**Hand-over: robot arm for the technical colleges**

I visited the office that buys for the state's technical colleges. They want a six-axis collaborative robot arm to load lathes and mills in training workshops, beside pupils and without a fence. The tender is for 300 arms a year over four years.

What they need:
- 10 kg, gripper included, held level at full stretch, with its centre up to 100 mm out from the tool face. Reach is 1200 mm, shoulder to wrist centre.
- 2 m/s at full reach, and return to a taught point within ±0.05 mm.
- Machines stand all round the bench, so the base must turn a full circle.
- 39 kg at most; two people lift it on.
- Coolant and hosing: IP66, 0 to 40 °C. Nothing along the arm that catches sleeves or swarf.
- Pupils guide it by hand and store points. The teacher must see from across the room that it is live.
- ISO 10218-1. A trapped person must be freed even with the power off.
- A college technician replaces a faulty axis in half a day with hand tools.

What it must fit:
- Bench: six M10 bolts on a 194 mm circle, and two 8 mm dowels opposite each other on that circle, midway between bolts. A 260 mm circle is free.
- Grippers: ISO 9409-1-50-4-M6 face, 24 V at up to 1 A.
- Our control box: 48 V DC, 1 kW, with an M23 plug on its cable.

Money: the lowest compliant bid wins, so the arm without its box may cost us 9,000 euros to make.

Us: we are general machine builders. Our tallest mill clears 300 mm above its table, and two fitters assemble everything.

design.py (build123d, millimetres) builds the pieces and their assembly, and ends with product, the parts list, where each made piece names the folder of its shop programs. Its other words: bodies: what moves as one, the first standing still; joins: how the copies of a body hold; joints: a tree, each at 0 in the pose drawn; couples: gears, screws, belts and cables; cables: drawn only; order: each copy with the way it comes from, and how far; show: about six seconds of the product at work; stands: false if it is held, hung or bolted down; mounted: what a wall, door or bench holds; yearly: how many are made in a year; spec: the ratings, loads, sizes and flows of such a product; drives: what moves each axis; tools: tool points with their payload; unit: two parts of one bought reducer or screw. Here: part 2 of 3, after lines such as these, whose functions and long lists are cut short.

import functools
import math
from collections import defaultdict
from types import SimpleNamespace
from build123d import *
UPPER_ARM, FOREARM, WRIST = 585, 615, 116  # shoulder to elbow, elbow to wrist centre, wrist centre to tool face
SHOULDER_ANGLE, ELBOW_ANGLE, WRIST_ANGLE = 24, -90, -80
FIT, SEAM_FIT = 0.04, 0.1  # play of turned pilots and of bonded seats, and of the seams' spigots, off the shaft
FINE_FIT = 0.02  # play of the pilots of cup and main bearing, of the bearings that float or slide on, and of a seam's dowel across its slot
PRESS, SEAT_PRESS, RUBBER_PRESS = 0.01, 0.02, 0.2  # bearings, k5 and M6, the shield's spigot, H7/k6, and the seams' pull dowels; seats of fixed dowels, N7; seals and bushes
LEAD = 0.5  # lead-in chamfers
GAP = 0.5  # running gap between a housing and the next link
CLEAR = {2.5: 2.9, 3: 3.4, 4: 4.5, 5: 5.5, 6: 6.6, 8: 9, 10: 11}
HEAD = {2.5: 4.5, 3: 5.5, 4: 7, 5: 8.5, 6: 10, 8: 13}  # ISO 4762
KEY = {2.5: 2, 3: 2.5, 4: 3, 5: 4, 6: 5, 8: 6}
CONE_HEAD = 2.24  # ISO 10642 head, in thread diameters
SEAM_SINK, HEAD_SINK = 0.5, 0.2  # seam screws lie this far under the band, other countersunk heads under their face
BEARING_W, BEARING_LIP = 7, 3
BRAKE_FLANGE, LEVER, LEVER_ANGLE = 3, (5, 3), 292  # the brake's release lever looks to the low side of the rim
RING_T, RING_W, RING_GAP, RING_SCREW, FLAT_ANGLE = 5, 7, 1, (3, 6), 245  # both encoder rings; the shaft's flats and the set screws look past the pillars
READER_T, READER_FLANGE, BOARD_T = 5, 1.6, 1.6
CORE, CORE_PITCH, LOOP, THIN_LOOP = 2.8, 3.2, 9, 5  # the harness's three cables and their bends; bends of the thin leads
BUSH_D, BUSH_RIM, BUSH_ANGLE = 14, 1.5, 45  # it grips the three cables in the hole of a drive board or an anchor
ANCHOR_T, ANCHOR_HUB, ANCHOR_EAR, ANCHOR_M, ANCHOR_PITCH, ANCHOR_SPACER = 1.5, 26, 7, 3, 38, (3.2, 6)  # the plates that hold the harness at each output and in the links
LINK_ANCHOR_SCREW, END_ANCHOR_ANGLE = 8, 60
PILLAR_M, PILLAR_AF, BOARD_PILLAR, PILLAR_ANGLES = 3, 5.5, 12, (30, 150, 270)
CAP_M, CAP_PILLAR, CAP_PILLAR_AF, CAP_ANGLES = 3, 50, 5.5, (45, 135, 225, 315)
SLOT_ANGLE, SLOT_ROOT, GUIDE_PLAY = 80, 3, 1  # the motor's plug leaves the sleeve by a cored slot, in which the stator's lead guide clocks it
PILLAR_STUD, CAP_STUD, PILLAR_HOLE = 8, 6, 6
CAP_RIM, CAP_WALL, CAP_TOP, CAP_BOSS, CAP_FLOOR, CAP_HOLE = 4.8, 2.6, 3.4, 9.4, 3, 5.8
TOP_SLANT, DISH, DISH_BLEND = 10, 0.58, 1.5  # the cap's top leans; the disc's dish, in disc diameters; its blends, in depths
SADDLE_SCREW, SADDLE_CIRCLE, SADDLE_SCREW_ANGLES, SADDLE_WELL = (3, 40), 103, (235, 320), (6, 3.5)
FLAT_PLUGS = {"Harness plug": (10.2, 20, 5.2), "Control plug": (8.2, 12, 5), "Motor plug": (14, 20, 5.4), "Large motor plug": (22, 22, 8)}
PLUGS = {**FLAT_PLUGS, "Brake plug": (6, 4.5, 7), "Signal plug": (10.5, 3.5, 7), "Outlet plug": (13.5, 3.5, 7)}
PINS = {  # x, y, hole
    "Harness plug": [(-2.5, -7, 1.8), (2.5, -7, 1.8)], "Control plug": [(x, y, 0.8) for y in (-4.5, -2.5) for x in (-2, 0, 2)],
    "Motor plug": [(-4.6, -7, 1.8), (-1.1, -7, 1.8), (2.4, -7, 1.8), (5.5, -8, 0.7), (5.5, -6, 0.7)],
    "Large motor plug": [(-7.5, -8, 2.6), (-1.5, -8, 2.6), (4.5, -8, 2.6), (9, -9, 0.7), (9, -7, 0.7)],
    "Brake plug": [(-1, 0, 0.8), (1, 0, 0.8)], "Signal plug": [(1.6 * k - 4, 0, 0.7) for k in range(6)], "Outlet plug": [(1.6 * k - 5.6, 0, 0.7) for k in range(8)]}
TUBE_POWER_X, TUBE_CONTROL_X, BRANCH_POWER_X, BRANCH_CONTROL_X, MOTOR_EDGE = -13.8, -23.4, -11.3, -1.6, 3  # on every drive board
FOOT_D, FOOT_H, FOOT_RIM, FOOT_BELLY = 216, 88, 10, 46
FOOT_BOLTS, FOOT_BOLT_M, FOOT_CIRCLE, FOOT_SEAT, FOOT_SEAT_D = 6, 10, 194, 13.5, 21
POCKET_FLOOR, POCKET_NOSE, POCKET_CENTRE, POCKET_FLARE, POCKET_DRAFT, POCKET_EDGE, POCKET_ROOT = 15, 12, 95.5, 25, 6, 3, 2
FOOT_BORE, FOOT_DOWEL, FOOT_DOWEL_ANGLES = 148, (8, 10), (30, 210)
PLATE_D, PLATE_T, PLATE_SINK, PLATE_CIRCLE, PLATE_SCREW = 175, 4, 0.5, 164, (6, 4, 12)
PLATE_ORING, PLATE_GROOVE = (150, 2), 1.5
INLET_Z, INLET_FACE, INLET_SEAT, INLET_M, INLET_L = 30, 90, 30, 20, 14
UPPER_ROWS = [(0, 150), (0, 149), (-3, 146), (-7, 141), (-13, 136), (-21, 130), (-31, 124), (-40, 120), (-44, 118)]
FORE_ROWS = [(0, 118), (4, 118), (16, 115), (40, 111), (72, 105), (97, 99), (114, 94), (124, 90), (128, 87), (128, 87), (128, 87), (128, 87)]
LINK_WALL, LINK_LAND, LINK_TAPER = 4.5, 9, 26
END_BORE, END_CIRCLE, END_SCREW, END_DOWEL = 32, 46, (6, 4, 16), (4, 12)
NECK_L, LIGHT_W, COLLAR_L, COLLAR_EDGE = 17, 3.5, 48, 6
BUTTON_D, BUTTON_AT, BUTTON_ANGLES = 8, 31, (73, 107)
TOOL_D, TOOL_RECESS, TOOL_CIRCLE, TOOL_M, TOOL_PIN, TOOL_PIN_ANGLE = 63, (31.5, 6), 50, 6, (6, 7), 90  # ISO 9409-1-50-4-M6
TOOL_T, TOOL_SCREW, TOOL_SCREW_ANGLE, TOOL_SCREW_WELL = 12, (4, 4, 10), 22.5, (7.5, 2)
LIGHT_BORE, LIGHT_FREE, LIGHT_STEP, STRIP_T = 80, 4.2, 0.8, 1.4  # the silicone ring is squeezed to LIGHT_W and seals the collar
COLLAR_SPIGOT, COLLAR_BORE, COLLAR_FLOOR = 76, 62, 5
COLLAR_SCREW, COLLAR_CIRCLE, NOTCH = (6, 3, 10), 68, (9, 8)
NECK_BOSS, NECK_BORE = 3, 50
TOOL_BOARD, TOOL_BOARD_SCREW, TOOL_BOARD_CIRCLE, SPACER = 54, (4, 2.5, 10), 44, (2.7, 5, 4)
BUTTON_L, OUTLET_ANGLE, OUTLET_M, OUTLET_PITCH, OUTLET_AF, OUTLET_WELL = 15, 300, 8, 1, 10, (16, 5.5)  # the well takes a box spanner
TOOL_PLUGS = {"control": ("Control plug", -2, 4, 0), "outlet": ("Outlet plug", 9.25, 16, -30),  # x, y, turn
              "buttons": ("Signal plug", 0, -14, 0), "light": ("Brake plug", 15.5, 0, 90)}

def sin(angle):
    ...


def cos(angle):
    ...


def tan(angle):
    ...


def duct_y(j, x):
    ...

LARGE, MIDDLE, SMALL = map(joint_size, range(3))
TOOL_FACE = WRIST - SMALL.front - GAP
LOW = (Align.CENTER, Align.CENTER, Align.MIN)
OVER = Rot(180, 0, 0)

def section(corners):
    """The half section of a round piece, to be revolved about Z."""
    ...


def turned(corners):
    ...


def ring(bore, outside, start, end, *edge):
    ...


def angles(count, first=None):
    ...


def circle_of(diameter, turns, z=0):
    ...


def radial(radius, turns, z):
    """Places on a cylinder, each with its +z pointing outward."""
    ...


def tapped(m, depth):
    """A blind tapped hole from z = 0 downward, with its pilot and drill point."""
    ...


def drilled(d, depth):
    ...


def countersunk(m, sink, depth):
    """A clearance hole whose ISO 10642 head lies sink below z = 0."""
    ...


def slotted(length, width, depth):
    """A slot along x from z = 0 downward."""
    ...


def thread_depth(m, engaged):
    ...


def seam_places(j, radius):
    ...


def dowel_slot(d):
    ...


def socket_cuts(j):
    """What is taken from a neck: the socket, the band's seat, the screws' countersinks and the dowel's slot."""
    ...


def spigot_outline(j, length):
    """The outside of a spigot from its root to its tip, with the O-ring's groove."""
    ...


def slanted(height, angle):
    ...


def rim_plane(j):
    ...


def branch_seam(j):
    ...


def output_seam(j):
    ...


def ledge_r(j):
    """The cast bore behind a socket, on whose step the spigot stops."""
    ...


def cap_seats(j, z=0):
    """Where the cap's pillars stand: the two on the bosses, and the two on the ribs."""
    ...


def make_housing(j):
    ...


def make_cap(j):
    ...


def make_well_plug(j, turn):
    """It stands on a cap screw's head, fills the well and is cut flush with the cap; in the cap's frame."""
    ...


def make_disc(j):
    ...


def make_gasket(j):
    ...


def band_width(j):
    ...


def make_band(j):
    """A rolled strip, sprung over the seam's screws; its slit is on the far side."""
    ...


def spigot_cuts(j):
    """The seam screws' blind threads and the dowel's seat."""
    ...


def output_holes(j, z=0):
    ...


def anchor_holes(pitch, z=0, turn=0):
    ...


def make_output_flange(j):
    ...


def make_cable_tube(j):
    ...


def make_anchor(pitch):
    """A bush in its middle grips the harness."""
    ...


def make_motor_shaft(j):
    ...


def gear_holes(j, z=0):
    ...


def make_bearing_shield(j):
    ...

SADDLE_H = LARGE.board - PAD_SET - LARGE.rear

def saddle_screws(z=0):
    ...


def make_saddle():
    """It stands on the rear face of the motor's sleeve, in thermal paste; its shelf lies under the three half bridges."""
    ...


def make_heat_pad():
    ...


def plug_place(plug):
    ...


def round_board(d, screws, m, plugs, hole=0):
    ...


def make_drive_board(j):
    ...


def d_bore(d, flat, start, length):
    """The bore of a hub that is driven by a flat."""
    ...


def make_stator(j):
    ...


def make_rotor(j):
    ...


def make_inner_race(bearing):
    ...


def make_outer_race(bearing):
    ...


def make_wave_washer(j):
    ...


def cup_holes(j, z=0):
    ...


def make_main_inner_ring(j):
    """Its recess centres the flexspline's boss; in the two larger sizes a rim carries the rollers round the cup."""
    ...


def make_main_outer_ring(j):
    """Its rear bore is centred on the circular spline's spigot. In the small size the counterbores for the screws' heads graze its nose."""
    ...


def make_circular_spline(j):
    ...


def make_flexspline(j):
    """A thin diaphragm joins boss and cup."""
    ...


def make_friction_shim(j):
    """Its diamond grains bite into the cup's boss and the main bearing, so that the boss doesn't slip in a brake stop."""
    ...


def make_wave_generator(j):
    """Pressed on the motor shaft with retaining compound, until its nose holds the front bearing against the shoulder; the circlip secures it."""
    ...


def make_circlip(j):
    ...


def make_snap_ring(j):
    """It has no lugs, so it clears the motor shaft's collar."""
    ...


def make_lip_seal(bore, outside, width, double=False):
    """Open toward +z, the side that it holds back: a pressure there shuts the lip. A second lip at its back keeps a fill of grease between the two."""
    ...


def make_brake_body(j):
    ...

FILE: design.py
def make_brake_disc(j):
    """Hub and friction disc in one."""
    hub, r, length = j.shaft_end / 2 + 3, j.brake[0] / 2 - 2.5, j.brake[1]
    with BuildPart() as disc:
        revolve(section([(0, 1), (hub, 1), (hub, 2.15), (r, 2.15), (r, 3.85), (hub, 3.85), (hub, length + RING_GAP), (0, length + RING_GAP)]), Axis.Z)
        add(d_bore(j.shaft_end, j.flat, 0, length + 2), mode=Mode.SUBTRACT)
    return disc.part


def ring_screw(d, flat):
    """Where an encoder ring's set screw bears on the shaft, or on its flat."""
    return radial(d / 2 - flat, [0], RING_T / 2)[0]


def code_ring(j, d, flat):
    with BuildPart() as code:
        revolve(section([(0, 0), (j.code_r, 0, 0.3), (j.code_r, RING_T, 0.3), (0, RING_T)]), Axis.Z)
        add(d_bore(d, flat, 0, RING_T), mode=Mode.SUBTRACT)
        with Locations(ring_screw(d, flat) * Pos(0, 0, -1)):
            Cylinder(RING_SCREW[0] / 2, j.code_r, align=LOW, mode=Mode.SUBTRACT)
    return code.part


def make_motor_ring(j):
    """It shuts the brake's hub in against the shaft's shoulder; a chamfer leads its bore over the edge of the shaft's flat."""
    with BuildPart() as code:
        add(code_ring(j, j.shaft_end, j.flat))
        chamfer(code.faces().sort_by(Axis.Z)[0].inner_wires()[0].edges(), LEAD)
    return code.part


def make_output_ring(j):
    with BuildPart() as code:
        add(code_ring(j, j.ring_seat, 0))
        revolve(section(ring(j.tube, j.tube + 2, -RING_GAP, 0)), Axis.Z)  # it stops on the tube's bearing, which sets the gap
    return code.part


def make_reader(j):
    """Its coils read a ring on either face all the way round, so that run-out cancels; its bearing centres it on the tube."""
    seat, boss, floor = (j.tube_bearing[2] + FINE_FIT) / 2, j.code_r + 1, READER_T - j.tube_bearing[3]
    with BuildPart() as reader:
        revolve(section([(seat - 1, 0), (j.flange_r, 0), (j.flange_r, READER_FLANGE), (boss, READER_FLANGE), (boss, READER_T, 0.3), (seat, READER_T, 0.3),
                         (seat, floor), (seat - 1, floor)]), Axis.Z)
        with Locations(*circle_of(j.pillar_circle, PILLAR_ANGLES)):
            Hole(CLEAR[PILLAR_M] / 2)
    return reader.part


def make_bush():
    """Slit from one side, so that it goes round cables that have their plugs on."""
    r, rim = (BUSH_D + RUBBER_PRESS) / 2, BUSH_D / 2 + BUSH_RIM
    with BuildPart() as bush:
        revolve(section([(0, -1), (r + 0.6, -1, 0.6), (r + 0.6, 0), (r, 0), (r, BOARD_T), (rim, BOARD_T), (rim, BOARD_T + BUSH_RIM, LEAD), (0, BOARD_T + BUSH_RIM)]), Axis.Z)
        with GridLocations(CORE_PITCH, 0, 3, 1):
            Hole(CORE / 2 - 0.05)
        with Locations((-CORE_PITCH, 0)):
            Box(BUSH_D, 0.1, BUSH_D, align=(Align.MIN, Align.CENTER, Align.CENTER), mode=Mode.SUBTRACT)
    return bush.part


def make_flat_plug(kind):
    width, length, height = PLUGS[kind]
    with BuildPart() as plug:
        with BuildSketch(Plane.XZ) as outline:
            Rectangle(width, height, align=(Align.CENTER, Align.MIN))
            chamfer(outline.vertices(), 1)
        extrude(amount=length / 2, both=True)
        with Locations((width / 5, 0, height)):  # keyed
            Box(1.2, length, 1.2, mode=Mode.SUBTRACT)
        with Locations((0, length / 10, height)):  # where plug and socket part
            Box(width, 0.4, 0.8, mode=Mode.SUBTRACT)
    return plug.part


def make_plug(kind):
    length, width, height = PLUGS[kind]
    with BuildPart() as plug:
        with BuildSketch() as outline:
            Rectangle(length, width)
            chamfer(outline.vertices().group_by(Axis.X)[0], 1)  # keyed
        extrude(amount=height)
        with Locations((0, 0, 0.6 * height)):  # where plug and socket part
            add(Solid.make_box(length, 0.4, 0.4, Plane((-length / 2, -width / 2, 0))), mode=Mode.SUBTRACT)
    return plug.part


# ---------------------------------------------------------------- standard parts


def make_cap_screw(m, length):
    with BuildPart() as screw:
        revolve(section([(0, -length), (m / 2, -length, 0.1 * m), (m / 2, 0), (HEAD[m] / 2, 0), (HEAD[m] / 2, m, 0.1 * m), (0, m)]), Axis.Z)
        with BuildSketch(Plane.XY.offset(m)):
            RegularPolygon(KEY[m] / 2, 6, major_radius=False)
        extrude(amount=-0.55 * m, mode=Mode.SUBTRACT)
    return screw.part


def make_cone_screw(m, length):
    head = CONE_HEAD * m / 2
    with BuildPart() as screw:
        revolve(section([(0, -length), (m / 2, -length, 0.1 * m), (m / 2, m / 2 - head), (head, 0), (0, 0)]), Axis.Z)
        with BuildSketch():
            RegularPolygon(m / 3, 6, major_radius=False)
        extrude(amount=-0.44 * m, mode=Mode.SUBTRACT)
    return screw.part


def make_set_screw(m, length):
    with BuildPart() as screw:
        revolve(section([(0, -length), (m / 2, -length, 0.12 * m), (m / 2, 0), (0, 0)]), Axis.Z)
        with BuildSketch():
            RegularPolygon(m / 4, 6, major_radius=False)
        extrude(amount=-0.39 * length, mode=Mode.SUBTRACT)
    return screw.part


def make_dowel(d, length, pull=0):
    with BuildPart() as dowel:
        revolve(section([(0, 0), (d / 2, 0, 0.1 * d), (d / 2, length, 0.1 * d), (0, length)]), Axis.Z)
        if pull:
            with Locations((0, 0, length)):
                Hole(pull / 2, length / 2)
    return dowel.part


def make_oring(bore, cord):
    with BuildPart() as oring:
        Torus((bore + cord) / 2, cord / 2)
    return oring.part


def make_pillar(m, flats, length, stud):
    with BuildPart() as pillar:
        with BuildSketch():
            RegularPolygon(flats / 2, 6, major_radius=False)
        extrude(amount=length)
        with Locations((0, 0, -stud)):
            Cylinder(m / 2, stud, align=LOW)
        with Locations((0, 0, length)):
            Hole(m / 2, PILLAR_HOLE)
    return pillar.part


def make_spacer(bore, outside, length):
    return turned(ring(bore, outside, 0, length))


def reader_pillar(j):
    return j.reader - j.rear - BRAKE_FLANGE


# ---------------------------------------------------------------- foot

FOOT_TOP = FOOT_H + LARGE.neck
FOOT_SEAM = Pos(0, 0, FOOT_TOP) * OVER
FOOT_TURN = 2 * math.degrees(math.atan2(FOOT_D / 2 - LARGE.r, FOOT_H - FOOT_RIM))  # of the belly and of the hollow above it
FOOT_HOLLOW = (FOOT_H - FOOT_RIM) / sin(FOOT_TURN) - FOOT_BELLY
FOOT_WAIST = (FOOT_D / 2 - FOOT_BELLY * (1 - cos(FOOT_TURN)), FOOT_RIM + FOOT_BELLY * sin(FOOT_TURN))
FOOT_LEDGE = FOOT_TOP - LARGE.socket_depth
PLATE_FLOOR = PLATE_T + PLATE_SINK
INLET = Plane((0, INLET_FACE, INLET_Z), (1, 0, 0), (0, 1, 0)).location


def foot_pocket():
    """One scallop: a vee with a round nose, which opens upward."""
    with BuildPart() as pocket:
        for z in (POCKET_FLOOR, FOOT_H):
            nose = POCKET_NOSE + (z - POCKET_FLOOR) * tan(POCKET_DRAFT)
            x, y = POCKET_CENTRE - nose * sin(POCKET_FLARE), nose * cos(POCKET_FLARE)
            out = (FOOT_D / 2 + 10, y + (FOOT_D / 2 + 10 - x) * tan(POCKET_FLARE))
            with BuildSketch(Plane.XY.offset(z)):
                with BuildLine():
                    ThreePointArc((x, y), (POCKET_CENTRE - nose, 0), (x, -y))
                    Polyline((x, -y), (out[0], -out[1]), out, (x, y))
                make_face()
        loft(ruled=True)
        fillet(pocket.edges().group_by(Axis.Z)[0].sort_by(Axis.X)[:-1], POCKET_ROOT)
    return pocket.part


@functools.cache
def foot_bell():
    with BuildPart() as bell:
        with BuildSketch(Plane.XZ.rotated((0, 0, -180 / FOOT_BOLTS))):
            with BuildLine():
                Polyline((LARGE.r, FOOT_H), (0, FOOT_H), (0, 0), (FOOT_D / 2 + 0.3, 0), (FOOT_D / 2, FOOT_RIM))
                RadiusArc((FOOT_D / 2, FOOT_RIM), FOOT_WAIST, -FOOT_BELLY)
                RadiusArc(FOOT_WAIST, (LARGE.r, FOOT_H), FOOT_HOLLOW)
            make_face()
        revolve(axis=Axis.Z)
        with PolarLocations(0, FOOT_BOLTS):
            add(foot_pocket(), mode=Mode.SUBTRACT)
        fillet(bell.edges(Select.NEW), POCKET_EDGE)
    return bell.part


def foot_bores():
    """From below: the plate's recess, the O-ring's step and the cast hollow."""
    groove = PLATE_ORING[0] / 2 + PLATE_ORING[1] + 0.2
    return [(PLATE_D / 2 + 0.3 + LEAD, 0), (PLATE_D / 2 + 0.3, LEAD), (PLATE_D / 2 + 0.3, PLATE_FLOOR), (groove, PLATE_FLOOR), (groove, PLATE_FLOOR + PLATE_GROOVE),
            (FOOT_BORE / 2, PLATE_FLOOR + PLATE_GROOVE), (ledge_r(LARGE), FOOT_LEDGE)]


def plate_angles():
    return angles(PLATE_SCREW[0], 15)


def plate_thread():
    return thread_depth(PLATE_SCREW[1], PLATE_SCREW[2] - PLATE_T + HEAD_SINK)


def make_foot():
    with BuildPart() as foot:
        add(foot_bell())
        revolve(section(ring(0, LARGE.d, FOOT_H, FOOT_TOP)), Axis.Z)
        revolve(section([(0, 0), *foot_bores(), (0, FOOT_LEDGE)]), Axis.Z, mode=Mode.SUBTRACT)
        add([FOOT_SEAM * cut for cut in socket_cuts(LARGE)], mode=Mode.SUBTRACT)
        with Locations(*circle_of(FOOT_CIRCLE, angles(FOOT_BOLTS, 0), FOOT_SEAT)):
            Cylinder(FOOT_SEAT_D / 2, POCKET_FLOOR - FOOT_SEAT + 1, align=LOW, mode=Mode.SUBTRACT)  # spot faces for the bolts' heads
            Hole(CLEAR[FOOT_BOLT_M] / 2, FOOT_SEAT)
        with Locations(*[at * OVER for at in circle_of(FOOT_CIRCLE, FOOT_DOWEL_ANGLES)]):
            add(drilled(*FOOT_DOWEL), mode=Mode.SUBTRACT)
        with Locations(*[at * OVER for at in circle_of(PLATE_CIRCLE, plate_angles(), PLATE_FLOOR)]):
            add(tapped(PLATE_SCREW[1], plate_thread()), mode=Mode.SUBTRACT)
        with Locations(INLET):
            add(turned([(0, 30), (INLET_SEAT / 2, 30), (INLET_SEAT / 2, 0), (INLET_M / 2, 0), (INLET_M / 2, -25), (0, -25)]), mode=Mode.SUBTRACT)
    return foot.part


def make_foot_plate():
    with BuildPart() as plate:
        Cylinder(PLATE_D / 2, PLATE_T, align=LOW)
        with Locations(*[at * OVER for at in circle_of(PLATE_CIRCLE, plate_angles())]):
            add(countersunk(PLATE_SCREW[1], HEAD_SINK, PLATE_T), mode=Mode.SUBTRACT)
    return plate.part


def make_inlet():
    with BuildPart() as inlet:  # M23 round socket
        revolve(section([(0, -INLET_L), (INLET_M / 2, -INLET_L, LEAD), (INLET_M / 2, 0), (13.5, 0), (13.5, 8, 1), (11.5, 8), (11.5, 26, 1), (9, 26), (9, 16), (0, 16)]), Axis.Z)
        with Locations(*circle_of(12, angles(6), 16)):
            Cylinder(0.5, 7, align=LOW)
        with Locations(*circle_of(5, angles(2), 16)):
            Cylinder(1, 7, align=LOW)
    return inlet.part


# ---------------------------------------------------------------- upper arm and forearm

UPPER_L = UPPER_ARM - LARGE.mouth - MIDDLE.mouth
FORE_L = FOREARM - MIDDLE.front - GAP - SMALL.mouth
UPPER_ENDS = [(LARGE, Rot(0, 180, 0)), (MIDDLE, Pos(0, UPPER_ROWS[-1][0], UPPER_L))]
FORE_END = (SMALL, Pos(0, FORE_ROWS[-1][0], FORE_L))


def stations(rows, start, end):
    return [(start + k * (end - start) / (len(rows) - 1), *row) for k, row in enumerate(rows)]


UPPER_STATIONS, FORE_STATIONS = stations(UPPER_ROWS, 0, UPPER_L), stations(FORE_ROWS, MIDDLE.neck, FORE_L)


def link_form(rows, wall=0):
    """A loft through round sections; with a wall, the room inside, narrower where the link runs aside."""
    with BuildPart() as form:
        for k, (z, y, d) in enumerate(rows):
            before, after = rows[max(k - 1, 0)], rows[min(k + 1, len(rows) - 1)]
            lean = (after[1] - before[1]) / (after[0] - before[0]) if 0 < k < len(rows) - 1 else 0
            with BuildSketch(Plane.XY.offset(z)):
                with Locations((0, y)):
                    Ellipse(d / 2 - wall, d / 2 - wall * math.hypot(1, lean))
        loft()
    return form.part


def spigot_length(j):
    return j.socket_depth - GAP


def link_room(rows, ends):
    """The cored room of a link, narrowing into each end's bore."""
    with BuildPart() as room:
        add(link_form(rows, LINK_WALL))
        for j, seam, r, start in ends:
            way = 1 if start <= 0 else -1
            add(seam * turned([(r, start + way), (r, start - LINK_LAND * way), (j.r - LINK_WALL + 2, start - LINK_TAPER * way), (j.r + 4, start - LINK_TAPER * way), (j.r + 4, start + way)]), mode=Mode.SUBTRACT)
            add(seam * turned(ring(0, 2 * r, *sorted((start - way, start + way * (j.socket_depth + 1))))))
    return room.part


def upper_room():
    return link_room(UPPER_STATIONS, [(j, seam, j.pocket / 2, 0) for j, seam in UPPER_ENDS])


def fore_room():
    return link_room(FORE_STATIONS, [(MIDDLE, Location(), ledge_r(MIDDLE), MIDDLE.neck), (*FORE_END, END_BORE / 2, 0)])


def link_anchor_thread():
    return thread_depth(ANCHOR_M, LINK_ANCHOR_SCREW - ANCHOR_T)


def link_spigot(j):
    with BuildPart() as spigot:
        revolve(section([(0, 0), *spigot_outline(j, spigot_length(j)), (0, spigot_length(j))]), Axis.Z)
        add(spigot_cuts(j), mode=Mode.SUBTRACT)
        with Locations(*anchor_holes(j.link_anchor, spigot_length(j))):
            add(tapped(ANCHOR_M, link_anchor_thread()), mode=Mode.SUBTRACT)
    return spigot.part


def make_upper_arm():
    with BuildPart() as arm:
        add(link_form(UPPER_STATIONS))
        add([seam * link_spigot(j) for j, seam in UPPER_ENDS])
        add(upper_room(), mode=Mode.SUBTRACT)
    return arm.part

def make_forearm():
    with BuildPart() as arm:
        add(link_form(FORE_STATIONS))
        revolve(section(ring(0, MIDDLE.d, 0, MIDDLE.neck)), Axis.Z)
        add(fore_room(), mode=Mode.SUBTRACT)
        add(socket_cuts(MIDDLE), mode=Mode.SUBTRACT)
        with Locations(*[FORE_END[1] * at for at in end_screws()]):
            Hole(END_SCREW[1] / 2, LINK_TAPER / 1.5)
        with Locations(*[FORE_END[1] * at for at in end_dowels()]):
            add(drilled(END_DOWEL[0] - SEAT_PRESS, END_DOWEL[1] / 2), mode=Mode.SUBTRACT)
    return arm.part


def end_screws(z=0):
    return circle_of(END_CIRCLE, angles(END_SCREW[0]), z)


def end_dowels(z=0):
    return circle_of(END_CIRCLE, (0, 180), z)


def end_outline():
    j, length = SMALL, spigot_length(SMALL)
    root, *spigot = spigot_outline(j, length)
    return [(END_BORE / 2, 0, LEAD), (*root, 0.3), *spigot, (j.pocket / 2, length, LEAD), (j.pocket / 2, j.web), (END_BORE / 2, j.web, LEAD)]


def make_forearm_spigot():
    with BuildPart() as spigot:
        revolve(section(end_outline()), Axis.Z)
        with Locations(*end_screws()):
            Hole(CLEAR[END_SCREW[1]] / 2)
        locating, clocking = end_dowels(SMALL.web)
        with Locations(locating):
            Hole(END_DOWEL[0] / 2)
        with Locations(clocking):  # a slot that points at the first dowel takes up the scatter of their distance
            add(slotted(*dowel_slot(END_DOWEL[0]), SMALL.web), mode=Mode.SUBTRACT)
        with Locations(*anchor_holes(SMALL.link_anchor, 0, END_ANCHOR_ANGLE)):
            Hole(ANCHOR_M / 2)
        add(spigot_cuts(SMALL), mode=Mode.SUBTRACT)
    return spigot.part


# ---------------------------------------------------------------- tool end

COLLAR_START, TOOL_BACK = NECK_L + LIGHT_W, TOOL_FACE - TOOL_T
COLLAR_INSIDE, NECK_TOP = TOOL_BACK - COLLAR_FLOOR, NECK_L + NECK_BOSS
TOOL_BOARD_AT = Pos(0, 0, COLLAR_INSIDE - SPACER[2]) * OVER  # in the collar, with its plugs toward the neck
OUTLET_R, OUTLET_L = SMALL.r - OUTLET_WELL[1], BUTTON_L - OUTLET_WELL[1]


def neck_outline():
    boss = (COLLAR_BORE - FIT) / 2
    return [(0, 0), (SMALL.r, 0, 0.3), (SMALL.r, NECK_L), (boss, NECK_L), (boss, NECK_TOP, LEAD), (0, NECK_TOP)]


def make_tool_neck():
    with BuildPart() as neck:
        revolve(section(neck_outline()), Axis.Z)
        add(socket_cuts(SMALL), mode=Mode.SUBTRACT)
        Hole(NECK_BORE / 2)
        with Locations(*[at * OVER for at in circle_of(COLLAR_CIRCLE, angles(COLLAR_SCREW[0]), SMALL.socket_depth)]):
            add(countersunk(COLLAR_SCREW[1], HEAD_SINK, NECK_L - SMALL.socket_depth), mode=Mode.SUBTRACT)
    return neck.part


def make_light_ring():
    with BuildPart() as light:
        revolve(section(ring(LIGHT_BORE, SMALL.d, 0, LIGHT_FREE)), Axis.Z)
    return light.part


def make_light_strip():
    return turned(ring(COLLAR_SPIGOT + 0.1, COLLAR_SPIGOT + 2 * STRIP_T, 0, LIGHT_W - LIGHT_STEP - 0.3))


def collar_outline():
    step = (LIGHT_BORE - 0.2) / 2
    return [(COLLAR_BORE / 2, NECK_L, LEAD), (COLLAR_SPIGOT / 2, NECK_L), (COLLAR_SPIGOT / 2, COLLAR_START - LIGHT_STEP), (step, COLLAR_START - LIGHT_STEP), (step, COLLAR_START),
            (SMALL.r, COLLAR_START), (SMALL.r, COLLAR_L), (TOOL_D / 2, COLLAR_L, 0.3), (TOOL_D / 2, TOOL_BACK), (TOOL_RECESS[0] / 2, TOOL_BACK), (TOOL_RECESS[0] / 2, COLLAR_INSIDE),
            (COLLAR_BORE / 2, COLLAR_INSIDE)]


def collar_thread():
    return thread_depth(COLLAR_SCREW[1], COLLAR_SCREW[2] + HEAD_SINK - NECK_L + SMALL.socket_depth)


def flange_screws(z=0):
    return circle_of(TOOL_CIRCLE, angles(TOOL_SCREW[0], TOOL_SCREW_ANGLE), z)


def tool_board_screws(z=0):
    return circle_of(TOOL_BOARD_CIRCLE, angles(TOOL_BOARD_SCREW[0], 0), z)


def make_tool_collar():
    with BuildPart() as collar:
        revolve(section(collar_outline()), Axis.Z)
        fillet(collar.edges().filter_by(GeomType.CIRCLE).group_by(Axis.Z)[-1].sort_by(SortBy.RADIUS)[-1], COLLAR_EDGE)
        with Locations(*[at * OVER for at in circle_of(COLLAR_CIRCLE, angles(COLLAR_SCREW[0]), NECK_L)]):
            add(tapped(COLLAR_SCREW[1], collar_thread()), mode=Mode.SUBTRACT)
        with Locations(*[at * OVER for at in flange_screws(COLLAR_INSIDE)]):
            CounterBoreHole(CLEAR[TOOL_SCREW[1]] / 2, TOOL_SCREW_WELL[0] / 2, TOOL_SCREW_WELL[1], COLLAR_FLOOR)
        with Locations(*tool_board_screws(COLLAR_INSIDE)):
            Cylinder(TOOL_BOARD_SCREW[1] / 2, COLLAR_FLOOR, align=LOW, mode=Mode.SUBTRACT)
        with Locations(*radial(SMALL.r, BUTTON_ANGLES, BUTTON_AT)):
            Hole(BUTTON_D / 2, BUTTON_L)
        with Locations(*radial(SMALL.r, [OUTLET_ANGLE], BUTTON_AT)):
            CounterBoreHole(OUTLET_M / 2, OUTLET_WELL[0] / 2, OUTLET_WELL[1], BUTTON_L)
        with Locations(((COLLAR_BORE + COLLAR_SPIGOT) / 4, 0, NECK_L)):  # notch for the light strip's leads
            Cylinder(NOTCH[0] / 2, NOTCH[1], align=LOW, mode=Mode.SUBTRACT)
    return collar.part


def tool_outline():
    r, (recess, depth) = (TOOL_D - FIT) / 2, TOOL_RECESS
    return [(0, 0), (r, 0, LEAD), (r, TOOL_T, 1), (recess / 2, TOOL_T, LEAD), (recess / 2, TOOL_T - depth), (0, TOOL_T - depth)]


def tool_thread():
    return thread_depth(TOOL_SCREW[1], TOOL_SCREW[2] + TOOL_SCREW_WELL[1] - COLLAR_FLOOR)


def make_tool_flange():
    with BuildPart() as flange:
        revolve(section(tool_outline()), Axis.Z)
        with Locations(*circle_of(TOOL_CIRCLE, angles(4))):
            Hole(TOOL_M / 2)
        with Locations(*circle_of(TOOL_CIRCLE, [TOOL_PIN_ANGLE], TOOL_T)):
            add(drilled(*TOOL_PIN), mode=Mode.SUBTRACT)
        with Locations(*[at * OVER for at in flange_screws()]):
            add(tapped(TOOL_SCREW[1], tool_thread()), mode=Mode.SUBTRACT)
    return flange.part


def make_tool_board():
    return round_board(TOOL_BOARD, tool_board_screws(), TOOL_BOARD_SCREW[1], TOOL_PLUGS)


def make_button():
    r = (BUTTON_D - FIT) / 2
    return turned([(0, -BUTTON_L), (r, -BUTTON_L, LEAD), (r, 0), (r - 0.5, 0), (r - 0.5, 0.6, 0.4), (0, 0.6)])


def make_outlet():
    r = OUTLET_M / 2
    with BuildPart() as outlet:  # M8 round socket for the tool, sunk in the collar
        revolve(section([(0, -OUTLET_L), (r, -OUTLET_L, LEAD), (r, 5, LEAD), (r - 1, 5), (r - 1, 2.5), (0, 2.5)]), Axis.Z)
        with BuildSketch():
            RegularPolygon(OUTLET_AF / 2, 6, major_radius=False)
        extrude(amount=2)
    return outlet.part


# ---------------------------------------------------------------- where everything stands


def way(angle):
    """A direction in the arm's plane, leaning from upright toward +x."""
    return Vector(sin(angle), 0, cos(angle))


def frame(origin, z, y):
    return Plane(origin, y.cross(z), z).location


def point(at, *xyz):
    return (at * Pos(*xyz)).position


def heading(at, *xyz):
    return point(at, *xyz) - at.position


def listed(vector):
    return [round(v, 4) + 0 for v in vector]


SIDE = Vector(0, 1, 0)
UP, FORWARD, TOOLWARD = way(SHOULDER_ANGLE), way(SHOULDER_ANGLE + ELBOW_ANGLE), way(SHOULDER_ANGLE + ELBOW_ANGLE + WRIST_ANGLE)
SHOULDER = Vector(0, 0, FOOT_TOP + GAP + LARGE.front)
ELBOW = SHOULDER + UP * UPPER_ARM
WRIST_CENTRE = ELBOW + FORWARD * FOREARM
BASE_AT = frame(SHOULDER, way(0), SIDE)
SHOULDER_AT = frame(SHOULDER + SIDE * LARGE.pitch, SIDE, UP)
ELBOW_AT = frame(ELBOW + SIDE * MIDDLE.pitch, SIDE, -UP)
ROLL_AT = frame(ELBOW, -FORWARD, SIDE)
BEND_AT = frame(WRIST_CENTRE + SIDE * SMALL.pitch, SIDE, -FORWARD)
TOOL_AT = frame(WRIST_CENTRE, -TOOLWARD, SIDE)
UPPER_AT = frame(SHOULDER_AT.position + UP * LARGE.mouth, UP, SIDE)
FORE_AT = frame(ELBOW + FORWARD * (MIDDLE.front + GAP), FORWARD, SIDE)
NECK_AT = TOOL_AT * output_seam(SMALL)
UPPER_ANCHORS = [UPPER_AT * seam * Pos(0, 0, spigot_length(j)) for j, seam in UPPER_ENDS]
FORE_ANCHOR = FORE_AT * FORE_END[1] * Pos(0, 0, SMALL.web) * Rot(0, 0, END_ANCHOR_ANGLE)
FAR_SIDE = Vector(1, 3, -1)  # where the bands' slits look


def module(name, j, at, seam, housing, output, axis, travel, pose=0):
    """seam: the socket that its output flange stands in. housing, output: the bodies on either side."""
    return SimpleNamespace(name=name, j=j, at=at, seam=seam, out=seam * output_seam(j).inverse(), housing=housing, output=output,
                           rotor=f"{name} rotor", axis=axis, range=[-travel - pose, travel - pose])


MODULES = [
    module("base", LARGE, BASE_AT, FOOT_SEAM, "turret", "foot", way(0), 360),
    module("shoulder", LARGE, SHOULDER_AT, BASE_AT * branch_seam(LARGE), "upper arm", "turret", SIDE, 360, SHOULDER_ANGLE),
    module("elbow", MIDDLE, ELBOW_AT, ROLL_AT * branch_seam(MIDDLE), "upper arm", "elbow housing", SIDE, 150, ELBOW_ANGLE),
    module("roll", MIDDLE, ROLL_AT, FORE_AT, "elbow housing", "forearm", FORWARD, 180),
    module("bend", SMALL, BEND_AT, TOOL_AT * branch_seam(SMALL), "forearm", "wrist housing", SIDE, 360, WRIST_ANGLE),
    module("tool", SMALL, TOOL_AT, NECK_AT, "wrist housing", "tool end", TOOLWARD, 360),
]
LINKS = ["foot", "turret", "upper arm", "elbow housing", "forearm", "wrist housing", "tool end"]

places, bodies, joins, order = defaultdict(list), {link: [] for link in LINKS}, [], []


def copy(piece, at, body):
    places[piece].append(at)
    bodies.setdefault(body, []).append(name := f"{piece}-{len(places[piece])}")
    return name


def put(names, come_from=None, travel=60):
    step = {"put": names if isinstance(names, list) else [names]}
    return step if come_from is None else {**step, "from": listed(come_from), "travel": travel}


def board_with_plugs(piece, at, body, plugs, group):
    board = copy(piece, at, body)
    mated = [copy(plug[0], at * plug_place(plug), body) for plug in plugs.values()]
    joins.extend([plug, board, "solder"] for plug in mated)
    order.append({"group": group, "steps": [put(board), put(mated, heading(at, 0, 0, 1), 20)]})
    return "@" + group


def anchor_plate(piece, at, body, pitch, screw, spacer=None, height=0):
    """An anchor on the face at, or on two spacers over it; gives its steps. Its bush follows when the harness is threaded."""
    out, seat = heading(at, 0, 0, 1), at * Pos(0, 0, height)
    posts = [put([copy(spacer, at * hole, body) for hole in anchor_holes(pitch)], out, 30)] if spacer else []
    return [*posts, put(copy(piece, seat, body), out, 30), put([copy(screw, seat * hole, body) for hole in anchor_holes(pitch, ANCHOR_T)], out, 40)]


def anchor_bush(at, body):
    return put(copy("Cable bush", at, body), heading(at, 0, 0, 1), 20)


def output_anchor(m):
    return m.seam * Pos(0, 0, m.j.floor + m.j.anchor[0])


def heat_path(m):
    """The steps that set saddle and pad under a large board."""
    rear, stand = heading(m.at, 0, 0, 1), m.at * Pos(0, 0, m.j.rear)
    saddle, pad = copy("Heat saddle", stand, m.housing), copy("Heat pad", stand * Pos(0, 0, SADDLE_H), m.housing)
    screws = [copy("Saddle screw", stand * at, m.housing) for at in saddle_screws(SADDLE_H - SADDLE_WELL[1])]
    joins.append([pad, saddle, "glue"])  # the pad is self-adhesive on this side
    return [put(saddle, rear, 70), put(screws, rear, 60), put(pad, rear, 30)]


def build_module(m):
    """One joint on the bench: motor and gear from the output face, brake and electronics from the cap's side. Wave generator and brake hub come off again by puller, warmed."""
    j, rear, front, flats = m.j, heading(m.at, 0, 0, 1), heading(m.at, 0, 0, -1), m.at * Rot(0, 0, FLAT_ANGLE)
    fixed = lambda piece, z=0, at=Location(): copy(f"{j.name} {piece}", m.at * at * Pos(0, 0, z), m.housing)
    fast = lambda piece, z, at=Location(): copy(f"{j.name} {piece}", flats * Pos(0, 0, z) * at, m.rotor)
    slow = lambda piece, z, at=Location(), clocked=m.out: copy(f"{j.name} {piece}", clocked * Pos(0, 0, z) * at, m.output)
    set_screw = lambda z, d, flat, body: copy("Encoder screw", flats * Pos(0, 0, z) * ring_screw(d, flat) * Pos(0, 0, RING_SCREW[1]), body)

    shaft, m.magnets = fast("motor shaft", j.shaft_front), fast("rotor", j.stack_front - 0.5)
    bearings = [[fast("bearing inner ring", z), fixed("bearing outer ring", z)] for z in (j.front_bearing, j.rear_bearing)]
    shield, snap_ring = fixed("bearing shield", j.gear_rear), fixed("snap ring", j.front_bearing + BEARING_W)
    # Each press bears on the ring that it seats, against an anvil: the front bearing into the shield lying flat, then both bearings onto the shaft.
    order.append({"group": f"{m.name} shield", "steps": [put(shield), put(bearings[0], rear, 20), put(snap_ring, rear, 20)]})
    order.append({"group": m.rotor, "steps": [put(shaft), put(m.magnets, rear, 90), put(bearings[1], rear, 50), put(f"@{m.name} shield", front, 50)]})

    m.flange, tube = copy(f"{j.name} output flange", m.seam, m.output), slow("cable tube", j.web_face, clocked=flats)
    oring = copy(f"{j.name} O-ring", m.seam * Pos(0, 0, j.oring_at), m.output)
    order.append({"group": f"{m.name} output", "steps": [put(m.flange), put(tube, rear, 40), put(oring, front, 20)]})

    reader, seat = fixed("encoder reader", j.reader), j.reader + READER_T - j.tube_bearing[3]
    tube_bearing = [slow("tube bearing inner ring", seat), fixed("tube bearing outer ring", seat)]
    order.append({"group": f"{m.name} reader", "steps": [put(reader), put(tube_bearing, rear, 15)]})

    board = board_with_plugs(f"{j.name} drive board", m.at * Pos(0, 0, j.board), m.housing, j.plugs, f"{m.name} board")

    m.shell, m.stator = fixed("housing"), fixed("stator", j.stack_front, Rot(0, 0, SLOT_ANGLE))
    seal = fixed("lip seal", 0, Pos(0, 0, GAP + j.seal[2] - j.front) * OVER)  # open toward the outside, where the water is
    m.wave, m.cup = fast("wave generator", j.wave_front), slow("flexspline", j.cup_face)
    clip, inner_seal = fast("circlip", j.wave_seat - j.clip[3], Rot(0, 0, 180)), fast("inner seal", j.wave_front + j.tube_seal[2], OVER)
    gear = [fixed("circular spline", j.gear_rear - j.spline_w), m.cup]
    main_bearing = [fixed("main bearing outer ring", j.gear_face), slow("main bearing inner ring", j.gear_face)]
    cup_screws = [slow("cup screw", j.cup_face + j.boss[2], at) for at in cup_holes(j)]
    shim = [put(slow("friction shim", j.gear_face + j.cup_seat), rear, 30)] if j.shim else []
    order.append({"group": f"{m.name} gear", "steps": [put(main_bearing), *shim, put(gear, rear, 50), put(cup_screws, rear, 60)]})

    gear_screws = [fixed("gear screw", 0, at * OVER) for at in gear_holes(j, j.gear_face + j.nose[1])]
    output_screws = [slow("output screw", j.web_face, at * OVER) for at in output_holes(j)]
    anchor = anchor_plate("Cable anchor", m.seam * Pos(0, 0, j.floor), m.output, ANCHOR_PITCH, f"{j.name} anchor screw", f"{j.name} anchor spacer", j.anchor[0])
    brake = [fixed("brake", j.rear), fast("brake disc", j.rear)]
    posts = circle_of(j.pillar_circle, PILLAR_ANGLES)
    reader_pillars = [fixed("reader pillar", j.rear + BRAKE_FLANGE, at) for at in posts]
    motor_ring, motor_screw = fast("motor encoder ring", j.motor_ring), set_screw(j.motor_ring, j.shaft_end - FIT, j.flat, m.rotor)
    output_ring, output_screw = slow("output encoder ring", j.output_ring, clocked=flats), set_screw(j.output_ring, j.ring_seat - FINE_FIT, 0, m.output)
    washer, bush = fixed("wave washer", j.rear_bearing + BEARING_W), copy("Cable bush", m.at * Pos(0, 0, j.board) * Rot(0, 0, BUSH_ANGLE), m.housing)
    board_pillars = [copy("Board pillar", m.at * at * Pos(0, 0, j.reader + READER_FLANGE), m.housing) for at in posts]
    board_screws = [copy("Board screw", m.at * at * Pos(0, 0, j.board + BOARD_T), m.housing) for at in posts]
    cap_pillars = [copy(piece, m.at * at, m.housing) for piece, seats in zip((f"{j.name} rim pillar", "Cap pillar"), cap_seats(j)) for at in seats]

    joins.extend([[m.stator, m.shell, "glue"], [m.magnets, shaft, "glue"], *[[inner, shaft, "press"] for inner, _ in bearings],
                  [bearings[0][1], shield, "press"], [shield, m.shell, "press"],  # both light; two guide pins in the gear's holes clock the shield
                  [m.wave, shaft, "press"], [clip, shaft, "snap"], [snap_ring, shield, "snap"], [brake[1], shaft, "glue"],
                  [seal, m.shell, "press"], [inner_seal, m.wave, "press"], [tube, m.flange, "press"], [tube_bearing[1], reader, "glue"]])
    side = heading(flats, 1, 0, 0)
    order.append({"group": f"{m.name} joint", "steps": [
        put(m.shell), put(m.stator, front, 130), put(washer, front, 130), put("@" + m.rotor, front, 160), put(m.wave, front, 70),
        put(clip, front, 70), put(inner_seal, front, 70), put(f"@{m.name} gear", front, 90), put(gear_screws, front, 80), put(seal, front, 20),
        put(f"@{m.name} output", front, 180), put(output_screws, front, 60), *anchor, put(brake, rear, 70), put(reader_pillars, rear, 70), put(motor_ring, rear, 50),
        put(motor_screw, side, 12), put(f"@{m.name} reader", rear, 50), put(board_pillars, rear, 50), put(output_ring, rear, 40), put(output_screw, side, 12),
        *(heat_path(m) if j is LARGE else []), put(board, rear, 40), put(board_screws, rear, 30), put(cap_pillars, rear, 70),
        put(bush, rear, 20), anchor_bush(output_anchor(m), m.output)]})


def close_seam(j, seam, body, neck, spigot):
    """A dowel clocks the spigot, a ring of screws holds it, and the band covers both. To part the seam the band is peeled off and the dowel pulled."""
    dowel_at = seam * radial(j.seat_r - SEAM_SINK - j.dowel[1], [0], j.screw_at)[0]
    dowel = copy(f"{j.name} dowel", dowel_at, body)
    order.append(put(dowel, heading(dowel_at, 0, 0, 1), 20))
    for at in seam_places(j, j.seat_r - SEAM_SINK):
        order.append(put(copy(f"{j.name} seam screw", seam * at, body), heading(seam * at, 0, 0, 1), 25))
    slit = math.degrees(math.atan2(heading(seam, 0, 1, 0).dot(FAR_SIDE), heading(seam, 1, 0, 0).dot(FAR_SIDE)))
    band = copy(f"{j.name} band", seam * Pos(0, 0, j.lip + (j.band - band_width(j)) / 2) * Rot(0, 0, slit), body)
    order.append({"put": [band], "in_place": "opened"})
    joins.extend([[dowel, spigot, "press"], [band, neck, "glue"]])  # the band has a peelable adhesive back


def close_cap(m):
    j, rear, top = m.j, heading(m.at, 0, 0, 1), m.at * slanted(m.j.top, TOP_SLANT).location
    gasket = copy(f"{j.name} cap gasket", m.at * rim_plane(j).location, m.housing)
    cap, disc = copy(f"{j.name} cap", m.at, m.housing), copy(f"{j.name} disc", top, m.housing)
    screws = [copy("Cap screw", m.at * at, m.housing) for at in circle_of(j.cap_circle, CAP_ANGLES, j.lug + CAP_PILLAR + CAP_FLOOR)]
    plugs = [copy(f"{j.name} well plug {turn}", m.at, m.housing) for turn in CAP_ANGLES]
    joins.extend([[gasket, m.shell, "glue"], [disc, cap, "glue"], *[[plug, cap, "press"] for plug in plugs]])
    order.extend([put(gasket, rear, 80), put(cap, rear, 80), put(screws, rear, 40), put(plugs, rear, 40), put(disc, heading(top, 0, 0, 1), 20)])


def spigot_seal(j, seam, body):
    return put(copy(f"{j.name} O-ring", seam * Pos(0, 0, j.oring_at), body), heading(seam, 0, 0, 1), 20)


def build_upper_arm():
    link = copy("Upper arm", UPPER_AT, "upper arm")
    anchors = [step for (j, _), at in zip(UPPER_ENDS, UPPER_ANCHORS)
               for step in (*anchor_plate(f"{j.name} link anchor", at, "upper arm", j.link_anchor, "Link anchor screw"), anchor_bush(at, "upper arm"))]
    order.append({"group": "upper arm link", "steps": [put(link), *anchors, *[spigot_seal(j, UPPER_AT * seam, "upper arm") for j, seam in UPPER_ENDS]]})
    return link


def build_forearm():
    seam = FORE_AT * FORE_END[1]
    link, spigot = copy("Forearm", FORE_AT, "forearm"), copy("Forearm spigot", seam, "forearm")
    dowels = [copy("Spigot dowel", seam * at, "forearm") for at in end_dowels(0.5 - END_DOWEL[1] / 2)]
    screws = [copy("Spigot screw", seam * at, "forearm") for at in end_screws(SMALL.web)]
    joins.extend([[spigot, link, "glue"], *[[dowel, link, "press"] for dowel in dowels]])  # the glue seals the face
    order.append({"group": "forearm link", "steps": [put(link), put(dowels, FORWARD, 15), put(spigot, FORWARD, 20), put(screws, FORWARD, 30),
                                                     *anchor_plate("Cable anchor", FORE_ANCHOR, "forearm", SMALL.link_anchor, "Link anchor screw"), spigot_seal(SMALL, seam, "forearm")]})
    return link, spigot


def build_tool_end():
    """The collar is wired while it is open; the control cable is plugged last, through the neck's bore, on its service loop."""
    part, back = lambda piece, at=Location(): copy(piece, NECK_AT * at, "tool end"), -TOOLWARD
    board = board_with_plugs("Tool board", NECK_AT * TOOL_BOARD_AT, "tool end", TOOL_PLUGS, "tool end board")
    collar, flange, strip, light = part("Tool collar"), part("Tool flange", Pos(0, 0, TOOL_BACK)), part("Light strip", Pos(0, 0, NECK_L + 0.2)), part("Light ring", Pos(0, 0, NECK_L - (LIGHT_FREE - LIGHT_W) / 2))
    screws = [part("Flange screw", at * OVER) for at in flange_screws(COLLAR_INSIDE + TOOL_SCREW_WELL[1])]
    fittings = [(part(piece, at), heading(NECK_AT * at, 0, 0, 1))
                for piece, r, turns in (("Button", SMALL.r, BUTTON_ANGLES), ("Tool socket", OUTLET_R, [OUTLET_ANGLE])) for at in radial(r, turns, BUTTON_AT)]
    spacers = [part("Tool board spacer", TOOL_BOARD_AT * at) for at in tool_board_screws(-SPACER[2])]
    board_screws = [part("Tool board screw", TOOL_BOARD_AT * at) for at in tool_board_screws(BOARD_T)]
    order.append({"group": "collar", "steps": [put(collar), put(flange, TOOLWARD, 20), put(screws, back, 40), *[put(name, side, 25) for name, side in fittings],
                                               put(spacers, back, 30), put(board, back, 30), put(board_screws, back, 30), put(strip, back, 10), put(light, back, 10)]})
    neck = part("Tool neck")
    collar_screws = [part("Collar screw", at * OVER) for at in circle_of(COLLAR_CIRCLE, angles(COLLAR_SCREW[0]), SMALL.socket_depth + HEAD_SINK)]
    joins.extend([name, collar, "glue"] for name in (strip, flange, *(name for name, _ in fittings[:2])))  # the glue also seals flange and buttons
    order.append({"group": "tool end", "steps": [put(neck), put("@collar", TOOLWARD, 30), put(collar_screws, back, 30)]})
    return neck


def build_foot():
    foot, down = copy("Foot", Location(), "foot"), Vector(0, 0, -1)
    oring, plate = copy("Plate O-ring", Pos(0, 0, PLATE_FLOOR + PLATE_GROOVE / 2), "foot"), copy("Foot plate", Pos(0, 0, PLATE_SINK), "foot")
    screws = [copy("Plate screw", at * OVER, "foot") for at in circle_of(PLATE_CIRCLE, plate_angles(), PLATE_SINK + HEAD_SINK)]
    order.append({"group": "foot", "steps": [put(foot), put(copy("Arm socket", INLET, "foot"), SIDE, 40), put(oring, down, 20), put(plate, down, 20), put(screws, down, 25)]})
    return foot


def build_arm():
    """The joints and links are built aside, then stacked from the foot outward; the caps go on when the harness is plugged."""
    base, shoulder, elbow, roll, bend, tool = MODULES
    for m in MODULES:
        build_module(m)
    foot, neck = build_foot(), build_tool_end()
    upper, (fore, fore_spigot) = build_upper_arm(), build_forearm()
    order.append(put("@foot"))
    for group, come_from, j, seam, body, socket, spigot in [
        ("base joint", way(0), LARGE, base.seam, "foot", foot, base.flange),
        ("shoulder joint", SIDE, LARGE, shoulder.seam, "turret", base.shell, shoulder.flange),
        ("upper arm link", UP, LARGE, SHOULDER_AT * branch_seam(LARGE), "upper arm", shoulder.shell, upper),
        ("elbow joint", UP, MIDDLE, ELBOW_AT * branch_seam(MIDDLE), "upper arm", elbow.shell, upper),
        ("roll joint", -SIDE, MIDDLE, elbow.seam, "elbow housing", roll.shell, elbow.flange),
        ("forearm link", FORWARD, MIDDLE, roll.seam, "forearm", fore, roll.flange),
        ("bend joint", FORWARD, SMALL, BEND_AT * branch_seam(SMALL), "forearm", bend.shell, fore_spigot),
        ("tool joint", -SIDE, SMALL, bend.seam, "wrist housing", tool.shell, bend.flange),
        ("tool end", TOOLWARD, SMALL, tool.seam, "tool end", neck, tool.flange),
    ]:
        order.append(put("@" + group, come_from, 50))
        close_seam(j, seam, body, socket, spigot)
        if socket == fore:  # the roll joint's length of harness now hangs out at the wrist's end
            order.append(anchor_bush(FORE_ANCHOR, "forearm"))
    for m in MODULES:
        close_cap(m)


build_arm()

# ---------------------------------------------------------------- cables


def along(body, at, *points):
    return [[body, listed(point(at, *xyz)), listed(heading(at, *towards).normalized())] for xyz, towards in points]


def backward(route):
    return [[body, xyz, [-v for v in towards]] for body, xyz, towards in route[::-1]]


X, Y, Z = (1, 0, 0), (0, 1, 0), (0, 0, 1)
NX, NY, NZ = (-1, 0, 0), (0, -1, 0), (0, 0, -1)
RED, BLACK, CONTROL = -1, 0, 1  # the harness's cables, as they lie side by side
LOOP_CENTRE = point(Rot(0, 0, BUSH_ANGLE), -LOOP - CORE_PITCH, -LOOP, 0)  # of their service loop over a drive board


def plug_end(plug, x=0):
    """Where a core leaves a plug, in its board's frame."""
    _, length, height = PLUGS[plug[0]]
    return point(plug_place(plug), x, length / 2, height / 2) if plug[0] in FLAT_PLUGS else point(plug_place(plug), x, 0, height)


def harness_end(j, use, side):
    end = plug_end(j.plugs[f"{use} control"]) if side == CONTROL else plug_end(j.plugs[f"{use} power"], PINS["Harness plug"][side - RED][0])
    return end.X, end.Y, j.board + end.Z


def through_anchor(body, at, side):
    """Outward through an anchor's bush."""
    return along(body, at, *(((side * CORE_PITCH, 0, z), Z) for z in (-2, BOARD_T + BUSH_RIM + GAP)))


def tube_route(m, side):
    """From the output's anchor through the tube, in a slow twist, to the board's bush, and in a service loop over the board to the plug."""
    j, aside, (x, y, z) = m.j, side * CORE_PITCH, harness_end(m.j, "tube", side)
    centre, top, loop = LOOP_CENTRE, j.board + BOARD_T + BUSH_RIM, LOOP + CORE_PITCH + aside
    across = heading(m.at.inverse() * m.seam, 1, 0, 0)
    twist = (math.degrees(math.atan2(across.Y, across.X)) - BUSH_ANGLE + 180) % 360 - 180
    in_tube = [spot for body, share in ((m.output, 0.7), (m.housing, 0.3))
               for spot in along(body, m.at * Rot(0, 0, BUSH_ANGLE + share * twist), ((aside, 0, j.board + share * (j.web_face - j.board)), Z))]
    return backward(through_anchor(m.output, output_anchor(m), side)) + in_tube + along(
        m.housing, m.at * Rot(0, 0, BUSH_ANGLE), ((aside, 0, j.board - 3), Z), ((aside, 0, top), Z), ((aside, -LOOP, top + LOOP), NY)) + along(
        m.housing, m.at, ((centre.X + loop * cos(BUSH_ANGLE), centre.Y - loop * sin(BUSH_ANGLE), top + LOOP - 2), (-1, -1, -0.4)),
        ((x + loop, centre.Y - loop, z + 3.5), (-1, 0, -0.35)), ((x, centre.Y, z), Y), *[((x, y, z), Y)] * (y > centre.Y + 1))


def over_the_edge(j, x, y, z, loop):
    """From a plug's mouth over the board's edge and down into the duct."""
    duct = duct_y(j, x)
    return [((x, y, z), Y), *[((x, duct - loop, z), Y)] * (duct - loop > y), ((x, duct, z - loop), NZ)]


def branch_route(m, side):
    """From the plug down beside the motor's sleeve and out along the branch."""
    j, aside, duct = m.j, side * CORE_PITCH, duct_y(m.j, BRANCH_POWER_X)
    return along(m.housing, m.at, *over_the_edge(j, *harness_end(j, "branch", side), LOOP), ((aside - 5.5, duct, 2.5 * LOOP), NZ), ((aside - 4, duct, LOOP + 1), (0.2, 0, -1)),
                 ((aside - 0.5, duct + LOOP + 1, 0), (0.2, 1, 0)))


def link_route(body, at, rows, side, first, last):
    """first, last: the angle at which the cables lie side by side at either end."""
    route = []
    for k in range(1, len(rows) - 1, 2):
        (z, y, _), before, after = rows[k], rows[k - 1], rows[k + 1]
        angle, lean = first + (last - first) * k / (len(rows) - 1), after[1] - before[1]
        route.append(((side * CORE_PITCH * cos(angle), y + side * CORE_PITCH * sin(angle), z), (0, lean, after[0] - before[0])))
    return along(body, at, *route)

def harness(side):
    """The lengths of one cable, from the foot's socket to the last drive board; the control cable goes on to the tool board."""
    base, shoulder, elbow, roll, bend, tool = MODULES
    aside = side * CORE_PITCH
    foot = along("foot", Location(), ((aside, INLET_FACE - INLET_L, INLET_Z), NY), ((aside, 30, INLET_Z), NY), ((aside, 0, INLET_Z + 30), Z))
    upper = backward(through_anchor("upper arm", UPPER_ANCHORS[0], side)) + link_route("upper arm", UPPER_AT, UPPER_STATIONS, side, 180, 0) + through_anchor("upper arm", UPPER_ANCHORS[1], side)
    fore = link_route("forearm", FORE_AT, FORE_STATIONS, side, 0, END_ANCHOR_ANGLE) + through_anchor("forearm", FORE_ANCHOR, side)
    lengths = [foot + tube_route(base, side), branch_route(base, side) + tube_route(shoulder, side),
               branch_route(shoulder, side) + upper + backward(branch_route(elbow, side)),
               backward(tube_route(elbow, side)) + backward(branch_route(roll, side)),
               backward(tube_route(roll, side)) + fore + backward(branch_route(bend, side)),
               backward(tube_route(bend, side)) + backward(branch_route(tool, side))]
    x, y, z = point(TOOL_BOARD_AT, *plug_end(TOOL_PLUGS["control"]))
    start = SMALL.floor + SMALL.anchor[0] + BOARD_T + BUSH_RIM + GAP
    service_loop = along("tool end", NECK_AT, ((CORE_PITCH - LOOP, 0, start + LOOP), NX), ((x - LOOP, y + LOOP, z - 3.7), (-1, -0.15, 0)), ((x - 2 * LOOP, y, z - 3), (0, -1, 0.1)),
                         ((x - LOOP, y - LOOP, z - 1.5), (1, 0, 0.1)), ((x, y, z), Y))
    return lengths + [backward(tube_route(tool, side)) + service_loop] * (side == CONTROL)


def cable(d, colour, route):
    return {"d": d, "finish": f"{colour} rubber", "through": route}


def joint_leads(m):
    """Motor, thermistor, brake and encoder leads of one module."""
    j, leads, slot = m.j, [], m.at * Rot(0, 0, SLOT_ANGLE - 90)
    for (pin, *_), d, colour, aside in zip(PINS[j.motor_plug], (j.lead, j.lead, j.lead, 1), ("brown", "orange", "yellow", "white"), (-3.2, 0, 3.2, 5.6)):
        (x, y, top), z, duct = point(Pos(0, 0, j.board), *plug_end(j.plugs["motor"], pin)), j.stack_rear + j.stator[3] / 2, duct_y(j, 5.6)
        guide = math.sqrt((j.stator[0] / 2 - LEAD) ** 2 - aside ** 2)
        leads.append(cable(d, colour, along(m.housing, m.at, *over_the_edge(j, x, y, top, j.loop)) + along(
            m.housing, slot, ((aside, duct, z + j.loop), NZ), ((aside, duct - j.loop, z), NY), ((aside, guide, z), NY))))
    for use, r, z, d, colour in (("brake", j.brake[0] / 2, j.rear + j.brake[1] - 3, 1.5, "blue"), ("encoder", j.flange_r, j.reader + READER_FLANGE / 2, 1, "grey")):
        x, y, top = point(Pos(0, 0, j.board), *plug_end(j.plugs[use]))
        leads.append(cable(d, colour, along(m.housing, m.at, ((math.sqrt(r * r - y * y), y, z), X), ((x + THIN_LOOP, y, z), X), ((x + 2 * THIN_LOOP, y, z + THIN_LOOP), Z),
                                            ((x + 2 * THIN_LOOP, y, top), Z), ((x + THIN_LOOP, y, top + THIN_LOOP), NX), ((x, y, top), NZ))))
    return leads


def tool_leads():
    """Buttons, tool socket and light strip: each lead arches over to its plug."""
    leads, bend = [], 3.5

    def lead(use, pin, colour, *start):
        end, last = point(TOOL_BOARD_AT, *plug_end(TOOL_PLUGS[use], pin)), Vector(start[-1][0])
        inward = Vector(end.X - last.X, end.Y - last.Y)
        arch = min(inward.length / 2, THIN_LOOP)
        return cable(1, colour, along("tool end", NECK_AT, *start, (end - (inward.normalized() + Z) * arch, inward), (end, Z)))

    def from_wall(angle, aside):
        at = Rot(0, 0, angle) * Pos(SMALL.r - BUTTON_L, aside, BUTTON_AT)
        return (at.position, heading(at, *NX)), (point(at, -bend, 0, -bend), NZ)

    leads += [lead("outlet", 2.5 * side, colour, *from_wall(OUTLET_ANGLE, side)) for side, colour in ((-1.2, "red"), (0, "black"), (1.2, "grey"))]
    for side, colour in ((-0.75, "red"), (0.75, "black")):
        leads += [lead("buttons", pin - side, colour, *from_wall(angle, side)) for pin, angle in zip((3.2, -3.2), BUTTON_ANGLES)]
        leads.append(lead("light", -side, colour, ((COLLAR_SPIGOT / 2, side, NECK_L + 1.5), NX), ((COLLAR_BORE / 2 + 1.5, side, NECK_L + 4.5), (-1, 0, 0.7))))
    return leads


def placed(piece, shape):
    return [at * shape for at in places[piece]]


if __name__ == "__main__":
    assembly = Compound(children=[
        *placed("Foot", make_foot()),  # Foot
        *placed("Foot plate", make_foot_plate()),  # Foot plate
        *placed("Plate O-ring", make_oring(*PLATE_ORING)),  # Plate O-ring
        *placed("Plate screw", make_cone_screw(*PLATE_SCREW[1:])),  # Plate screw
        *placed("Arm socket", make_inlet()),  # Arm socket
        *placed("Upper arm", make_upper_arm()),  # Upper arm
        *placed("Forearm", make_forearm()),  # Forearm
        *placed("Forearm spigot", make_forearm_spigot()),  # Forearm spigot
        *placed("Spigot dowel", make_dowel(*END_DOWEL)),  # Spigot dowel
        *placed("Spigot screw", make_cap_screw(*END_SCREW[1:])),  # Spigot screw
        *placed("Cable anchor", make_anchor(ANCHOR_PITCH)),  # Cable anchor
        *placed("Large link anchor", make_anchor(LARGE.link_anchor)),  # Large link anchor
        *placed("Middle link anchor", make_anchor(MIDDLE.link_anchor)),  # Middle link anchor
        *placed("Link anchor screw", make_cap_screw(ANCHOR_M, LINK_ANCHOR_SCREW)),  # Link anchor screw
        *placed("Heat saddle", make_saddle()),  # Heat saddle
        *placed("Heat pad", make_heat_pad()),  # Heat pad
        *placed("Saddle screw", make_cap_screw(*SADDLE_SCREW)),  # Saddle screw
        *placed("Large housing", make_housing(LARGE)),  # Large housing
        *placed("Large cap", make_cap(LARGE)),  # Large cap
        *placed("Large disc", make_disc(LARGE)),  # Large disc
        *placed("Large cap gasket", make_gasket(LARGE)),  # Large cap gasket
        *placed("Large well plug 45", make_well_plug(LARGE, 45)),  # Large well plug 45
        *placed("Large well plug 135", make_well_plug(LARGE, 135)),  # Large well plug 135
        *placed("Large well plug 225", make_well_plug(LARGE, 225)),  # Large well plug 225
        *placed("Large well plug 315", make_well_plug(LARGE, 315)),  # Large well plug 315
        *placed("Large band", make_band(LARGE)),  # Large band
        *placed("Large output flange", make_output_flange(LARGE)),  # Large output flange
        *placed("Large cable tube", make_cable_tube(LARGE)),  # Large cable tube
        *placed("Large motor shaft", make_motor_shaft(LARGE)),  # Large motor shaft
        *placed("Large bearing shield", make_bearing_shield(LARGE)),  # Large bearing shield
        *placed("Large drive board", make_drive_board(LARGE)),  # Large drive board
        *placed("Large stator", make_stator(LARGE)),  # Large stator
        *placed("Large rotor", make_rotor(LARGE)),  # Large rotor
        *placed("Large bearing inner ring", make_inner_race(LARGE.bearing)),  # Large bearing inner ring
        *placed("Large bearing outer ring", make_outer_race(LARGE.bearing)),  # Large bearing outer ring
        *placed("Large snap ring", make_snap_ring(LARGE)),  # Large snap ring
        *placed("Large wave washer", make_wave_washer(LARGE)),  # Large wave washer
        *placed("Large main bearing outer ring", make_main_outer_ring(LARGE)),  # Large main bearing outer ring
        *placed("Large main bearing inner ring", make_main_inner_ring(LARGE)),  # Large main bearing inner ring
        *placed("Large circular spline", make_circular_spline(LARGE)),  # Large circular spline
        *placed("Large flexspline", make_flexspline(LARGE)),  # Large flexspline
        *placed("Large friction shim", make_friction_shim(LARGE)),  # Large friction shim
        *placed("Large wave generator", make_wave_generator(LARGE)),  # Large wave generator
        *placed("Large circlip", make_circlip(LARGE)),  # Large circlip
        *placed("Large inner seal", make_lip_seal(*LARGE.tube_seal)),  # Large inner seal
        *placed("Large lip seal", make_lip_seal(*LARGE.seal, double=True)),  # Large lip seal
        *placed("Large brake", make_brake_body(LARGE)),  # Large brake
        *placed("Large brake disc", make_brake_disc(LARGE)),  # Large brake disc
        *placed("Large motor encoder ring", make_motor_ring(LARGE)),  # Large motor encoder ring
        *placed("Large output encoder ring", make_output_ring(LARGE)),  # Large output encoder ring
        *placed("Large encoder reader", make_reader(LARGE)),  # Large encoder reader
        *placed("Large tube bearing inner ring", make_inner_race(LARGE.tube_bearing)),  # Large tube bearing inner ring
        *placed("Large tube bearing outer ring", make_outer_race(LARGE.tube_bearing)),  # Large tube bearing outer ring
        *placed("Large anchor spacer", make_spacer(*ANCHOR_SPACER, LARGE.anchor[0])),  # Large anchor spacer
        *placed("Large anchor screw", make_cap_screw(ANCHOR_M, LARGE.anchor[1])),  # Large anchor screw
        *placed("Large reader pillar", make_pillar(PILLAR_M, PILLAR_AF, reader_pillar(LARGE), PILLAR_STUD)),  # Large reader pillar
